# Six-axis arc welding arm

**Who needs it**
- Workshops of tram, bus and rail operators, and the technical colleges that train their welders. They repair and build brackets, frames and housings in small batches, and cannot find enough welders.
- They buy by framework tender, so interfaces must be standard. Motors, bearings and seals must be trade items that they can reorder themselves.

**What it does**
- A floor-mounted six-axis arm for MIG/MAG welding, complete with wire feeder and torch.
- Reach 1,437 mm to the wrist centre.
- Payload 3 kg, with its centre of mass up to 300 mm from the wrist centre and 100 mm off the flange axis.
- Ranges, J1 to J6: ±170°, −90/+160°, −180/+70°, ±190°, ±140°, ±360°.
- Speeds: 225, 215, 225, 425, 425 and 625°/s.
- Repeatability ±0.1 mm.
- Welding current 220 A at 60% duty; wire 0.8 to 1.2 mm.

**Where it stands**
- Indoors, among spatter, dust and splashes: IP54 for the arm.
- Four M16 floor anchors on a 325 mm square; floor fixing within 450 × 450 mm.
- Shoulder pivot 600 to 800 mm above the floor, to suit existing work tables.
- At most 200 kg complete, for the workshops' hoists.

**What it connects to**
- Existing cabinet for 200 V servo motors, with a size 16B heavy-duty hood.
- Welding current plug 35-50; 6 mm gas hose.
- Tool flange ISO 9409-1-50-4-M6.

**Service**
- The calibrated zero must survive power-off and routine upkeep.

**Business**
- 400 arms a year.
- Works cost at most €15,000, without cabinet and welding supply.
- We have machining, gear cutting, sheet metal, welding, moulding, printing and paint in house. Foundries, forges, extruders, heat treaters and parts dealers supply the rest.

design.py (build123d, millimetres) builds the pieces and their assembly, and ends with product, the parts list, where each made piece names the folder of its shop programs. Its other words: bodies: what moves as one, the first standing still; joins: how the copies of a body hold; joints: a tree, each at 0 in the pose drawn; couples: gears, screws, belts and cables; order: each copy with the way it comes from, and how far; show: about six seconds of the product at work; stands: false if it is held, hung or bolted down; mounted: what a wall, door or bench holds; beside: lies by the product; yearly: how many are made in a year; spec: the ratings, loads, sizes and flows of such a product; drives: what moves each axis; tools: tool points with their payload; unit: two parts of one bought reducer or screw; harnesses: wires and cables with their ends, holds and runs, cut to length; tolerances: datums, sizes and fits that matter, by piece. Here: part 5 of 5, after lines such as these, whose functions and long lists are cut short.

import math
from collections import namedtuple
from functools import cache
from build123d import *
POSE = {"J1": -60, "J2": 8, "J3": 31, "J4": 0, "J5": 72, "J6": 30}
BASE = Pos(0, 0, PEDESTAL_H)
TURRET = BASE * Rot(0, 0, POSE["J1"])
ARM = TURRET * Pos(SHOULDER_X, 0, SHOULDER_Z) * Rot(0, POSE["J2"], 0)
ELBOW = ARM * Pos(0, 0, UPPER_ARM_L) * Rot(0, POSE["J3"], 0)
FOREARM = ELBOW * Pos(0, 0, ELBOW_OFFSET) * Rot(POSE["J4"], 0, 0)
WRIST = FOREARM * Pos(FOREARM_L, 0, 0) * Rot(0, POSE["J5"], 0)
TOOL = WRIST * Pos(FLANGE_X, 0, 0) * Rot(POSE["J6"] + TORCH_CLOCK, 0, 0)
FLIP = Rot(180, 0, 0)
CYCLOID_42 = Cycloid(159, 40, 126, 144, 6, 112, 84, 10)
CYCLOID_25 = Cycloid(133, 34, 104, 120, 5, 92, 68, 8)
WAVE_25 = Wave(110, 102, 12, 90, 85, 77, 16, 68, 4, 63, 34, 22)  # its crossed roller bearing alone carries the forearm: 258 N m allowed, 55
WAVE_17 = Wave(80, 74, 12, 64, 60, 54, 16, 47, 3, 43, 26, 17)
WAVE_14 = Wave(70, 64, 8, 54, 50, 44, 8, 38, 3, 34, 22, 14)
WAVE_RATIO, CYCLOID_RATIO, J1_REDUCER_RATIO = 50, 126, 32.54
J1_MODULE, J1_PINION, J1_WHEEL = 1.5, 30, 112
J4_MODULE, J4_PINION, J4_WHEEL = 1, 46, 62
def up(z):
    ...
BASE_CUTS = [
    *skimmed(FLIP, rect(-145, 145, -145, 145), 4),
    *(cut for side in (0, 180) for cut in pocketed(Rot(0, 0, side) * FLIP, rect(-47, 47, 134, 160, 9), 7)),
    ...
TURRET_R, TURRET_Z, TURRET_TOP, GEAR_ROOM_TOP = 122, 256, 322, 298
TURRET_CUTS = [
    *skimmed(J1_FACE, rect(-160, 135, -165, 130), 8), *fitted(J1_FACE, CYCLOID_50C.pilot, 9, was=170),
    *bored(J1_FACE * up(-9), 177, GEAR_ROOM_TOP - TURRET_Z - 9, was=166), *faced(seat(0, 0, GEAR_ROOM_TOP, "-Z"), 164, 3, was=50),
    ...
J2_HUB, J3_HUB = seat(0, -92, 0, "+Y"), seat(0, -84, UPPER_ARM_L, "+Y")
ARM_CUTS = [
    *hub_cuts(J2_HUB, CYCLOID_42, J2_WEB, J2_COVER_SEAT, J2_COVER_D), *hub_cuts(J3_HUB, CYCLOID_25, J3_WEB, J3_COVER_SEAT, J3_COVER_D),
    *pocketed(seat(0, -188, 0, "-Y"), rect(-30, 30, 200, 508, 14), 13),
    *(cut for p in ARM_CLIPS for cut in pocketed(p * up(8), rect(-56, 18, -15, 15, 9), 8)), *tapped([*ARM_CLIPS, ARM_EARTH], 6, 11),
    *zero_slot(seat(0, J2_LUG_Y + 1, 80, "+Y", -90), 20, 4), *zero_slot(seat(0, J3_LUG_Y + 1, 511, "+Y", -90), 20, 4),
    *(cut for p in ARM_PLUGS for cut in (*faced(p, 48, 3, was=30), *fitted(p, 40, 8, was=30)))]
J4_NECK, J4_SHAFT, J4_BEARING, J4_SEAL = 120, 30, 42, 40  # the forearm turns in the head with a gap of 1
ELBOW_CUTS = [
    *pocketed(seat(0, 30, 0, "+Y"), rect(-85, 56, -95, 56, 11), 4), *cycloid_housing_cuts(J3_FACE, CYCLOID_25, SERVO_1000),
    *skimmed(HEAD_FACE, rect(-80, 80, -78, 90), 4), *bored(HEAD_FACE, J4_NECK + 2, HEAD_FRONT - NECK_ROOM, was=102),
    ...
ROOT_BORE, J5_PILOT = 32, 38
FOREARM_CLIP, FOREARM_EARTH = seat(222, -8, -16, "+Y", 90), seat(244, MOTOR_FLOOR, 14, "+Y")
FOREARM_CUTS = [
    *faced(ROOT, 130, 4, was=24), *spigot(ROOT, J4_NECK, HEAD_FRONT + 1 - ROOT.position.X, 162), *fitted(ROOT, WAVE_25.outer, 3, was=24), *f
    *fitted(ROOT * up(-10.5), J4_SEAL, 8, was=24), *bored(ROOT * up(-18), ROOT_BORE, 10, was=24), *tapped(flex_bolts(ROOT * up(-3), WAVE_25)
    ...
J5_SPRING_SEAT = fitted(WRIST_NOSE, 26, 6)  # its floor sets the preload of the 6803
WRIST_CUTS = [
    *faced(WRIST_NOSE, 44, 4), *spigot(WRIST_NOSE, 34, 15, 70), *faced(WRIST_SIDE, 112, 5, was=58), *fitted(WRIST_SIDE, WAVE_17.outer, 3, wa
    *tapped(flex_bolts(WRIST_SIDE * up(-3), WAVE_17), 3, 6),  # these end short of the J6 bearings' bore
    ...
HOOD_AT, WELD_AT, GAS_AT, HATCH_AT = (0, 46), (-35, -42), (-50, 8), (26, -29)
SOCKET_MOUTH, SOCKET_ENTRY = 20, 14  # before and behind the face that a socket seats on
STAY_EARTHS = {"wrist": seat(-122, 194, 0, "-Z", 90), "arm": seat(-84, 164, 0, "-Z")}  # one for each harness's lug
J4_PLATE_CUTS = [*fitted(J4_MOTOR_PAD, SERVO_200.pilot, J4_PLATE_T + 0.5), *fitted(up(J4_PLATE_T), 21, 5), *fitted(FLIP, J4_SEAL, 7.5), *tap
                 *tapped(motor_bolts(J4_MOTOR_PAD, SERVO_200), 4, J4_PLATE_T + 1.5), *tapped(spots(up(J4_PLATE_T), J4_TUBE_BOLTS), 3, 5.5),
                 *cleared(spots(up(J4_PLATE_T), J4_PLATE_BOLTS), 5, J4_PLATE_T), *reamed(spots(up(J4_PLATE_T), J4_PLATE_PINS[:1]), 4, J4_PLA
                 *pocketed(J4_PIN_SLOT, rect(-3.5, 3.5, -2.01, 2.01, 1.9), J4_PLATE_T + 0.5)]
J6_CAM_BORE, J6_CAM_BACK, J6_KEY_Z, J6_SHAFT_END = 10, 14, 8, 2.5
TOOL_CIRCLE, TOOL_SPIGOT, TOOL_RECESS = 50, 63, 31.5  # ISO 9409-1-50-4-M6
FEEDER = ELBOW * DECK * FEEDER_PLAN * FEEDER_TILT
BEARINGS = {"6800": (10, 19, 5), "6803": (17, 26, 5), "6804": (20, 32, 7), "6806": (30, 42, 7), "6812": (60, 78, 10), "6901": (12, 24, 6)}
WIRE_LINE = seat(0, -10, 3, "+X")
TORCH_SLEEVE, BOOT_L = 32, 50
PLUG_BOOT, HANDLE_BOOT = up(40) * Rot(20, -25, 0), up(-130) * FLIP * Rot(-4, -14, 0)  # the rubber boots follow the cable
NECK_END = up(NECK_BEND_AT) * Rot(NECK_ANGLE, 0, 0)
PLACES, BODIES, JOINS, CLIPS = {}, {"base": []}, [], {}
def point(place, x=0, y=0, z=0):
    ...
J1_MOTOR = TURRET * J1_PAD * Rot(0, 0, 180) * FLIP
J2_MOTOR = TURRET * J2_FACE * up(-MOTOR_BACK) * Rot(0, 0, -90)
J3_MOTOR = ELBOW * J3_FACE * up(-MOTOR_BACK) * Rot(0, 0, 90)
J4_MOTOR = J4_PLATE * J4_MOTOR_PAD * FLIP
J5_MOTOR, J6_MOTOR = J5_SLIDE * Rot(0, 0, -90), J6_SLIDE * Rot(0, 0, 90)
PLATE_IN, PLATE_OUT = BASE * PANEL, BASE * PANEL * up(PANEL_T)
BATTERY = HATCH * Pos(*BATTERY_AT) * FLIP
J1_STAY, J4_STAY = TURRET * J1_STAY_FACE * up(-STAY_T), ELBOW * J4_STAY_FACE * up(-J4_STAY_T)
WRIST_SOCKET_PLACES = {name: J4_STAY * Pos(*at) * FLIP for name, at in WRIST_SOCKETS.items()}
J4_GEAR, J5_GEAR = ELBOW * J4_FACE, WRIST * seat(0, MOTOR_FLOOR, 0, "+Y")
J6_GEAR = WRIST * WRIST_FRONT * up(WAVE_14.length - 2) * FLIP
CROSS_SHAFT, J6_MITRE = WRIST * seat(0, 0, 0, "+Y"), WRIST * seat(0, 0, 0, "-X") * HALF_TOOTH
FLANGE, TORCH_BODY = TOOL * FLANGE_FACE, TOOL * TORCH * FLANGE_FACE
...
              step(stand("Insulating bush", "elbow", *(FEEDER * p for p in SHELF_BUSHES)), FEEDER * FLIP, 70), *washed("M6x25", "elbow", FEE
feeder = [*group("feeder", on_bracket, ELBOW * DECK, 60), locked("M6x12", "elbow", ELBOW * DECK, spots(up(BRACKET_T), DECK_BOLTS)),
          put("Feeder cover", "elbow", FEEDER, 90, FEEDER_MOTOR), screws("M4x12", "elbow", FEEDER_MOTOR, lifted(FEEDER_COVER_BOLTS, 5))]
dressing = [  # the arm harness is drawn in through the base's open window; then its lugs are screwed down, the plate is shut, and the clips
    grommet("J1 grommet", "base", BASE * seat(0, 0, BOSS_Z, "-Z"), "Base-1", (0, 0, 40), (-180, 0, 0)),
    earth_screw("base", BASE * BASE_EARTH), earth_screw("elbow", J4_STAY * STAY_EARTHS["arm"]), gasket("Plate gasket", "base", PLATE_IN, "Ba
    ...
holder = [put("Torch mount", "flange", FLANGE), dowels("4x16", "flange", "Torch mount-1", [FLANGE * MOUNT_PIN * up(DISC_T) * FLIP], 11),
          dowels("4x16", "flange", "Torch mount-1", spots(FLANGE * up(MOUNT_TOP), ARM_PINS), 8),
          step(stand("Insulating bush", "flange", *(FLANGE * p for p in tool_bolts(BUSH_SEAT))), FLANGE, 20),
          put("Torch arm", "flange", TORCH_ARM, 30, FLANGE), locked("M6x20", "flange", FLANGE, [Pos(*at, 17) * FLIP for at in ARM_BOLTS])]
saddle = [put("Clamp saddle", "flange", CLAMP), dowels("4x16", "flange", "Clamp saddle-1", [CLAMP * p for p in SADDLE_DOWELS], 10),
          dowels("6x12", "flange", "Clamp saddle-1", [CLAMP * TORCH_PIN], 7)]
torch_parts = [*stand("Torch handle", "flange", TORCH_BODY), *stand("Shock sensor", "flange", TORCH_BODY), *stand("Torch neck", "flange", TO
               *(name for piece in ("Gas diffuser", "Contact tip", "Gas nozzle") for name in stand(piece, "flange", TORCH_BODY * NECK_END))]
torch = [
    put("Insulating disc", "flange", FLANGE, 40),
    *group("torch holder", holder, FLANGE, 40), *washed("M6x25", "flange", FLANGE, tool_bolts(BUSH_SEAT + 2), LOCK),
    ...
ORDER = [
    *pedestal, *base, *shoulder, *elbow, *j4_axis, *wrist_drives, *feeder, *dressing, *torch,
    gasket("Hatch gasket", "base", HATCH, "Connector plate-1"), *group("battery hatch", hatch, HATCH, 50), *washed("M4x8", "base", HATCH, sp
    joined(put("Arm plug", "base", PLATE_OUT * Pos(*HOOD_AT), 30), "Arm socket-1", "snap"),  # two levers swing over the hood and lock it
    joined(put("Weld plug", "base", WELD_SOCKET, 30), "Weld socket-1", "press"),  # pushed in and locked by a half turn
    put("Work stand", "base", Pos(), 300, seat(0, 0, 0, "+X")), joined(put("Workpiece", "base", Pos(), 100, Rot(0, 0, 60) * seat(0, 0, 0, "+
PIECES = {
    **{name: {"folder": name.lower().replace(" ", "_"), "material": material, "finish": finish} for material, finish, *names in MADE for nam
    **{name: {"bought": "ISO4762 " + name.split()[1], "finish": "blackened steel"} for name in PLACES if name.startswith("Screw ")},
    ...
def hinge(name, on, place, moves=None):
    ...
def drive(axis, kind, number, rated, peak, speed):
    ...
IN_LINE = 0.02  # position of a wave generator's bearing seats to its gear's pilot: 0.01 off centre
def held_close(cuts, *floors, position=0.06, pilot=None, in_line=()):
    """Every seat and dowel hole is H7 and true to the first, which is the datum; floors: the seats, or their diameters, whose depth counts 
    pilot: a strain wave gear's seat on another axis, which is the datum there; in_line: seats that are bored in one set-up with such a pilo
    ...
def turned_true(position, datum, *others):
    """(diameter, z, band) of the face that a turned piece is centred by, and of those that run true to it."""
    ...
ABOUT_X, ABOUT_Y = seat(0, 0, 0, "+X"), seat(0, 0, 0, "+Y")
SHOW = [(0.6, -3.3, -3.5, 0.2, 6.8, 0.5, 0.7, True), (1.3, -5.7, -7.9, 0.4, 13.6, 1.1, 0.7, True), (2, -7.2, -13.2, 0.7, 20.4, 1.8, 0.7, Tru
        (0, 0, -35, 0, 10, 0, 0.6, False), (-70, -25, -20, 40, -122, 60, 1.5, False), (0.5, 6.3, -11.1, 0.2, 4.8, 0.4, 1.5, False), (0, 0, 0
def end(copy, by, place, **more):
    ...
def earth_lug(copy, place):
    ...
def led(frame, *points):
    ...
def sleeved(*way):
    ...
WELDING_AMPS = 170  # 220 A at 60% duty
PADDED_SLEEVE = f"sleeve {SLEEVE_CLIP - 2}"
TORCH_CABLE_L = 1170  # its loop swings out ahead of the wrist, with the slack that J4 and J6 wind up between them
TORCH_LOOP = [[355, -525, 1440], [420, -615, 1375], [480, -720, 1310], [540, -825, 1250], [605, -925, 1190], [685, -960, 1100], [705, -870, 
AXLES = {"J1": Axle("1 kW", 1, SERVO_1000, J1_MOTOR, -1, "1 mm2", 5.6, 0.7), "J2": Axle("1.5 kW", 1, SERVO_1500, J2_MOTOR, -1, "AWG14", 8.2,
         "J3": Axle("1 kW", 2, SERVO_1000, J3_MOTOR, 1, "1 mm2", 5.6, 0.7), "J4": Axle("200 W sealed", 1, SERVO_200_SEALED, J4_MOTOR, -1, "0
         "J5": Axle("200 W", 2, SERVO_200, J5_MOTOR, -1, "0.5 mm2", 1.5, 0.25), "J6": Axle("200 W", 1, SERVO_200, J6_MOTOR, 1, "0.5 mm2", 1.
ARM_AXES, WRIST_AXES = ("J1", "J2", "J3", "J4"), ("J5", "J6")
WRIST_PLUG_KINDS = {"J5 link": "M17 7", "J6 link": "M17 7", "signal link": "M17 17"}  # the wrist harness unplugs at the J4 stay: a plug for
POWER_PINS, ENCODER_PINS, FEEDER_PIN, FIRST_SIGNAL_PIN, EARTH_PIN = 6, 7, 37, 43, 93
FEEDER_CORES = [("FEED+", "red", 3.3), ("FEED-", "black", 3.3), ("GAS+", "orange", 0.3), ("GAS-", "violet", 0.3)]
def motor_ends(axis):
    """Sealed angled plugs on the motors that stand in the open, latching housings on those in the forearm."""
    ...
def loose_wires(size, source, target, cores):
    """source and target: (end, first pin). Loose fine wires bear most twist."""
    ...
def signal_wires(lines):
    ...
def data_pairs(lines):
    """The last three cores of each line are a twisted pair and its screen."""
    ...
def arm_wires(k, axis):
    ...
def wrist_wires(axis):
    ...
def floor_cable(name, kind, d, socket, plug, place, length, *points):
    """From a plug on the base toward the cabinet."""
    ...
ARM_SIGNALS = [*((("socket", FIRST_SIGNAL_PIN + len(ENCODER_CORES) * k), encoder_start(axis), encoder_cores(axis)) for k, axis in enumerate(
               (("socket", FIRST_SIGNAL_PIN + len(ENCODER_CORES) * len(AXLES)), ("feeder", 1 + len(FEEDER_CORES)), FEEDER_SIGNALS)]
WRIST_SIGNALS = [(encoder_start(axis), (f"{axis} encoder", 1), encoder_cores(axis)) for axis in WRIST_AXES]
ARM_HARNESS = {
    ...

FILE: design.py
    "runs": [
        ["socket", 148, *led(BASE, (-40, 0, 42)), "base"],
        {"via": ["weld socket", 220, *led(BASE, (-84, -36, 78), (-48, -20, 40)), "base"], "cover": "shrink"},  # the shrink tube covers the lug's barrel too
        ["gas inlet", 180, *led(BASE, (-56, -52, 76), (-30, -30, 44)), "base"], sleeved("backup", 250, *led(BASE, (-50, 56, 124), (-24, 56, 70), (-14, 20, 44)), "base"),
        ["socket", 130, *led(BASE, (-76, 0, 70), (-80, 0, 110)), "earth"],
        sleeved("base", 560, *led(BASE, (0, 0, 200), (0, 0, 330)), *led(TURRET, (8, 0, 430), (14, 0, 510), (-8, 0, 560)), "J1 stay"),
        sleeved("J1 stay", 355, *led(TURRET, (-124, 0, 520), (-110, 14, 440), (-66, 8, 380), (-46, -34, 358)), "turret"),
        sleeved("J1 stay", 215, *led(TURRET, (-130, 10, 546), (-150, 22, 480)), "J1 power"),
        sleeved("J1 stay", 170, *led(TURRET, (-116, 22, 548), (-122, 32, 504)), "J1 encoder"),
        sleeved("J1 stay", 280, *led(TURRET, (-104, 26, 556), (-80, 42, 526), (-10, 42, 482)), "J2 tie"),
        sleeved("J2 tie", 195, *led(TURRET, (34, 56, 366), (60, 92, 346)), "J2 power"),
        sleeved("J2 tie", 215, *led(TURRET, (32, 60, 376), (56, 118, 350)), "J2 encoder"),
        {"via": ["turret", 470, *led(TURRET, (-26, -140, 350), (24, -196, 345), (90, -215, 400), (150, -205, 500)), "arm foot"], "cover": PADDED_SLEEVE},
        sleeved("arm foot", 398, "arm head"), ["arm foot", 118, "arm earth"],
        {"via": ["arm head", 285, *led(ARM, (16, -195, 600), (66, -180, 630), (120, -130, 618)), "elbow"], "cover": PADDED_SLEEVE},
        sleeved("elbow", 262, *led(ELBOW, (106, -30, 80), (82, -16, 108), (50, -12, 122), (10, -4, 117), (-20, 32, 113)), "J4 tie"),
        sleeved("J4 tie", 195, *led(ELBOW, (-96, 66, 108), (-88, 124, 98)), "J3 power"),
        sleeved("J4 tie", 230, *led(ELBOW, (-102, 70, 108), (-92, 156, 94)), "J3 encoder"),
        sleeved("J4 tie", 255, *led(ELBOW, (-92, 60, 122), (-70, 110, 146), (0, 128, 164)), "J4 power"),
        sleeved("J4 tie", 235, *led(ELBOW, (-94, 60, 126), (-76, 104, 150), (-20, 118, 168)), "J4 encoder"),
        sleeved("J4 tie", 175, *led(ELBOW, (-100, 50, 116), (-136, 66, 148)), "J5 link"),
        sleeved("J4 tie", 210, *led(ELBOW, (-84, 52, 122), (-82, 66, 160), (-66, 70, 220)), "J6 link"),
        sleeved("J4 tie", 150, *led(ELBOW, (-96, 52, 126)), "signal link"), ["J4 tie", 60, "stay earth"],
        sleeved("elbow", 160, *led(ELBOW, (106, -34, 84), (82, -34, 114), (52, -40, 130)), "feeder fork"),
        {"via": ["feeder fork", 300, *led(ELBOW, (-40, -44, 144), (-62, -52, 186), (-26, -60, 222), (50, -60, 234)), "weld stud"], "cover": "shrink"},
        ["feeder fork", 180, *led(ELBOW, (-30, -46, 170), (-38, -60, 232)), "gas valve"], sleeved("feeder fork", 180, *led(ELBOW, (-26, -26, 160), (-30, -4, 214)), "feeder")],
    "wires": [*(wire for k, axis in enumerate(AXLES) for wire in arm_wires(k, axis)),
              *signal_wires(ARM_SIGNALS), *loose_wires("0.5 mm2", ("socket", FEEDER_PIN), ("feeder", 1), FEEDER_CORES),
              *[["WELD+", "weld socket.1", "weld stud.1", "10 mm2 flex silicone black", WELDING_AMPS / 5]] * 5,  # five thin leads twist and bend where one thick one would not; each end is a 50 mm2 lug
              ["ARM PE", "socket.41", "arm earth.1", "1.5 mm2 flex green-yellow", 0], ["ELBOW PE", "socket.42", "stay earth.1", "1.5 mm2 flex green-yellow", 0],
              ["PE", f"socket.{EARTH_PIN}", "earth.1", "2.5 mm2 flex green-yellow", 0]],  # from the frame's leading earth contact, listed as its last pin
    "cables": [*data_pairs(ARM_SIGNALS), {"kind": "black PU hose 6x4", "d": 6, "from": "gas inlet", "to": "gas valve"}]}
WRIST_HARNESS = {
    "name": "Wrist harness", "after": "@J4 stay",
    "ends": {**{name: end("J4 stay-1", plug, WRIST_SOCKET_PLACES[name] * up(-SOCKET_ENTRY) * FLIP, drawn=WRIST_SOCKET_COPIES[name], keyed="coded insert") for name, plug in WRIST_PLUG_KINDS.items()},
             "stay earth": earth_lug("J4 stay-1", J4_STAY * STAY_EARTHS["wrist"]),
             **{name: one for axis in WRIST_AXES for name, one in motor_ends(axis)}, "earth": earth_lug("Forearm-1", FOREARM * FOREARM_EARTH)},
    "holds": {name: CLIPS[name] for name in ("J4 stay", "forearm")},
    "runs": [sleeved("J5 link", 80, *led(ELBOW, (-146, 0, 220), (-164, 0, 206)), "J4 stay"), sleeved("J6 link", 115, *led(ELBOW, (-136, -2, 246), (-168, 6, 216)), "J4 stay"),
             sleeved("signal link", 135, *led(ELBOW, (-120, -8, 224), (-154, -10, 224), (-172, 2, 204)), "J4 stay"), ["stay earth", 75, *led(ELBOW, (-168, 22, 192)), "J4 stay"],
             {"via": ["J4 stay", 368, *led(ELBOW, (0, 3, 190), (73, 0, 190), (170, 0, 190)), "forearm"], "cover": "braid"}, ["forearm", 70, *led(FOREARM, (250, -16, 0)), "earth"],
             *(["forearm", length, *led(FOREARM, (256, y, z)), to] for to, length, y, z in (("J5 power", 160, 4, -36), ("J5 encoder", 170, 24, -36), ("J6 power", 90, -4, 32), ("J6 encoder", 100, 16, 32)))],
    "wires": [*(wire for axis in WRIST_AXES for wire in wrist_wires(axis)), *signal_wires(WRIST_SIGNALS), ["FOREARM PE", "stay earth.1", "earth.1", "0.75 mm2 flex green-yellow", 0]],
    "cables": data_pairs(WRIST_SIGNALS)}
HARNESSES = [
    ARM_HARNESS, WRIST_HARNESS,
    {"name": "Battery lead", "after": "Battery pack-1",
     "ends": {"pack": end("Battery pack-1", "lead", BATTERY * Pos(0, 20, 18)), "board": {"board": "Battery board-1", "ref": "J1"}},
     "runs": [["pack", 72, *led(BASE, (-76, 21, 162)), "board"]], "wires": [["CELL", "pack.1", "board.1", "AWG24 red", 0.01], ["GND", "pack.2", "board.2", "AWG24 black", 0.01]]},
    {"name": "Torch cable",
     "ends": {"plug": end("Feeder outlet-1", "mould", FEEDER * WIRE_LINE * PLUG_BOOT * up(BOOT_L), drawn="Torch plug-1"), "handle": end("Torch handle-1", "mould", TORCH_BODY * HANDLE_BOOT * up(BOOT_L))},
     "runs": [{"via": ["plug", TORCH_CABLE_L, *TORCH_LOOP, "handle"], "cover": f"sleeve {TORCH_SLEEVE}"}],  # a smooth spatter sleeve
     "wires": [*[["WELD+", "plug.1", "handle.1", "16 mm2 flex silicone black", WELDING_AMPS / 2]] * 2,  # crimped together at each end
               *([f"SHOCK {k}", f"plug.{k + 1}", f"handle.{k + 1}", "0.5 mm2 flex white", 0.02] for k in (1, 2))],
     "cables": [{"kind": kind, "d": d, "from": "plug", "to": "handle"} for kind, d in (("black PA hose for the wire liner", 8), ("black PA hose for gas", 7))]},
    floor_cable("Robot cable", "hybrid robot cable", 22, "Arm socket-1", "Arm plug-1", PLATE_OUT * Pos(*HOOD_AT, 120), 580, [-290, -20, 304], [-312, -70, 240], [-306, -200, 100], [-302, -426, 11]),
    floor_cable("Welding cable", "rubber welding cable H01N2-D 50", 14, "Weld socket-1", "Weld plug-1", PLATE_OUT * Pos(*WELD_AT, 74), 625, [-240, -45, 385], [-258, -90, 300], [-240, -230, 100], [-216, -438, 7])]

product = {
    "name": "Six-axis arc welding robot arm",
    "yearly": 400,
    "pieces": PIECES,
    "bodies": BODIES,
    "joins": JOINS,
    "joints": [
        hinge("J1", "base", TURRET * up(TURRET_Z), "turret"), hinge("J2", "turret", ARM * J2_HUB, "upper arm"), hinge("J3", "upper arm", ARM * J3_HUB, "elbow"),
        hinge("J4", "elbow", J4_GEAR, "forearm"), hinge("J5", "forearm", WRIST * ABOUT_Y, "wrist"), hinge("J6", "wrist", TOOL * ABOUT_X, "flange"),
        hinge("J1 input", "turret", TURRET * up(280)), hinge("J1 rotor", "turret", J1_MOTOR * FLIP), hinge("J2 rotor", "turret", J2_MOTOR * FLIP),
        hinge("J3 rotor", "elbow", J3_MOTOR * FLIP), hinge("J4 input", "elbow", J4_GEAR), hinge("J4 rotor", "elbow", J4_MOTOR),
        hinge("J5 input", "forearm", J5_GEAR), hinge("J5 rotor", "forearm", J5_MOTOR * FLIP),
        hinge("J6 input", "wrist", J6_GEAR * FLIP), hinge("J6 cross shaft", "wrist", CROSS_SHAFT * up(-22)), hinge("J6 rotor", "forearm", J6_MOTOR * FLIP)],
    "couples": [
        {"follows": "J1 input", "drive": "J1", "ratio": -J1_REDUCER_RATIO, "between": ["J1 reducer centre gear-1", "J1 reducer carrier-1"], "unit": True},
        {"follows": "J1 rotor", "drive": "J1 input", "ratio": -J1_WHEEL / J1_PINION, "between": ["J1 pinion-1", "J1 wheel-1"]},
        {"follows": "J2 rotor", "drive": "J2", "ratio": CYCLOID_RATIO, "between": ["J2 reducer input gear-1", "J2 reducer carrier-1"], "unit": True},
        {"follows": "J3 rotor", "drive": "J3", "ratio": -CYCLOID_RATIO, "between": ["J3 reducer input gear-1", "J3 reducer carrier-1"], "unit": True},
        {"follows": "J4 input", "drive": "J4", "ratio": -WAVE_RATIO, "between": ["J4 wave generator-1", "J4 flexspline-1"], "unit": True},
        {"follows": "J4 rotor", "drive": "J4 input", "ratio": -J4_WHEEL / J4_PINION, "between": ["J4 pinion-1", "J4 wheel-1"]},
        {"follows": "J5 input", "drive": "J5", "ratio": -WAVE_RATIO, "between": ["J5 wave generator-1", "J5 flexspline-1"], "unit": True},
        {"follows": "J5 rotor", "drive": "J5 input", "between": ["Motor pulley-2", "J5 pulley-1"], "belt": "J5 belt-1"},
        {"follows": "J6 input", "drive": "J6", "ratio": WAVE_RATIO + 1, "between": ["J6 wave generator-1", "J6 circular spline-1"], "unit": True},
        {"follows": "J6 cross shaft", "drive": "J6 input", "ratio": 1, "between": ["Mitre gear-1", "Mitre gear-2"]},
        {"follows": "J6 rotor", "drive": "J6 cross shaft", "between": ["Motor pulley-1", "J6 pulley-1"], "belt": "J6 belt-1"}],  # it also turns one to one with J5
    "drives": [drive("J1", "1 kW", 1, 310, 900, 225), drive("J2", "1.5 kW", 1, 412, 1029, 215), drive("J3", "1 kW", 2, 245, 612, 225),
               drive("J4", "200 W sealed", 1, 25, 56, 425), drive("J5", "200 W", 2, 16, 34, 425), drive("J6", "200 W", 1, 5.4, 18, 625) | {"with": "J5"}],
    "tools": [{"on": "Tool flange-1", "at": point(TOOL), "payload_kg": 3}],
    "harnesses": HARNESSES,
    "order": ORDER,
    "show": [{"move": dict(zip(POSE, angles)), "seconds": seconds, "steady": welding} for *angles, seconds, welding in SHOW],

    "tolerances": {"Base": held_close(BASE_CUTS), "Turret": held_close(TURRET_CUTS, 78),
                   "Upper arm": held_close(ARM_CUTS, CYCLOID_42.carrier, CYCLOID_25.carrier, position=0.1),  # its length is calibrated
                   "Elbow": held_close(ELBOW_CUTS, WAVE_25.inner, pilot=WAVE_25.inner, in_line=[J4_BEARING]),
                   "Forearm": held_close(FOREARM_CUTS, WAVE_25.outer, WAVE_17.inner, pilot=WAVE_17.inner, in_line=[WAVE_25.outer, J4_BEARING, J5_PILOT]),
                   "Wrist body": held_close(WRIST_CUTS, WAVE_17.outer, WAVE_14.outer, *J5_SPRING_SEAT, pilot=WAVE_14.outer, in_line=[WAVE_17.outer, BEARINGS["6803"][1], BEARINGS["6901"][1]]),
                   "J5 input housing": turned_true(IN_LINE, (J5_PILOT, 7, [0, 0.016]), (BEARINGS["6804"][1], 5, "H6")),  # the J5 wave generator is 0.03 off centre at worst
                   "J6 input shaft": turned_true(IN_LINE / 2, (BEARINGS["6901"][0], 45, "js5"), (J6_CAM_BORE, J6_KEY_Z, "js5")), "J4 motor plate": held_close(J4_PLATE_CUTS)},
    "stands": False,
    "mounted": ["Floor plate-1", *(f"Floor anchor-{k}" for k in range(1, 5))],
    "beside": ["Work stand-1"],  # it stands on the floor by itself, with the sample workpiece on it
    # 110 kg of arm, with 57 kg of pedestal and 9 kg of feeder and torch; the last two are estimates. IP54 is the arm's: the feeder's rolls lie open
    "spec": {"grams": 176000, "volts": 200, "watts": 1000, "ip": 54, "mates": [["Tool flange-1", f"PCD {TOOL_CIRCLE}"]],
             "flows": [{"of": "argon", "bar": 0.2, "in": point(TORCH_BODY, z=-120), "out": point(TORCH_BODY * NECK_END, 5.5, 0, 88)}]},  # the torch's share of the gas way
}
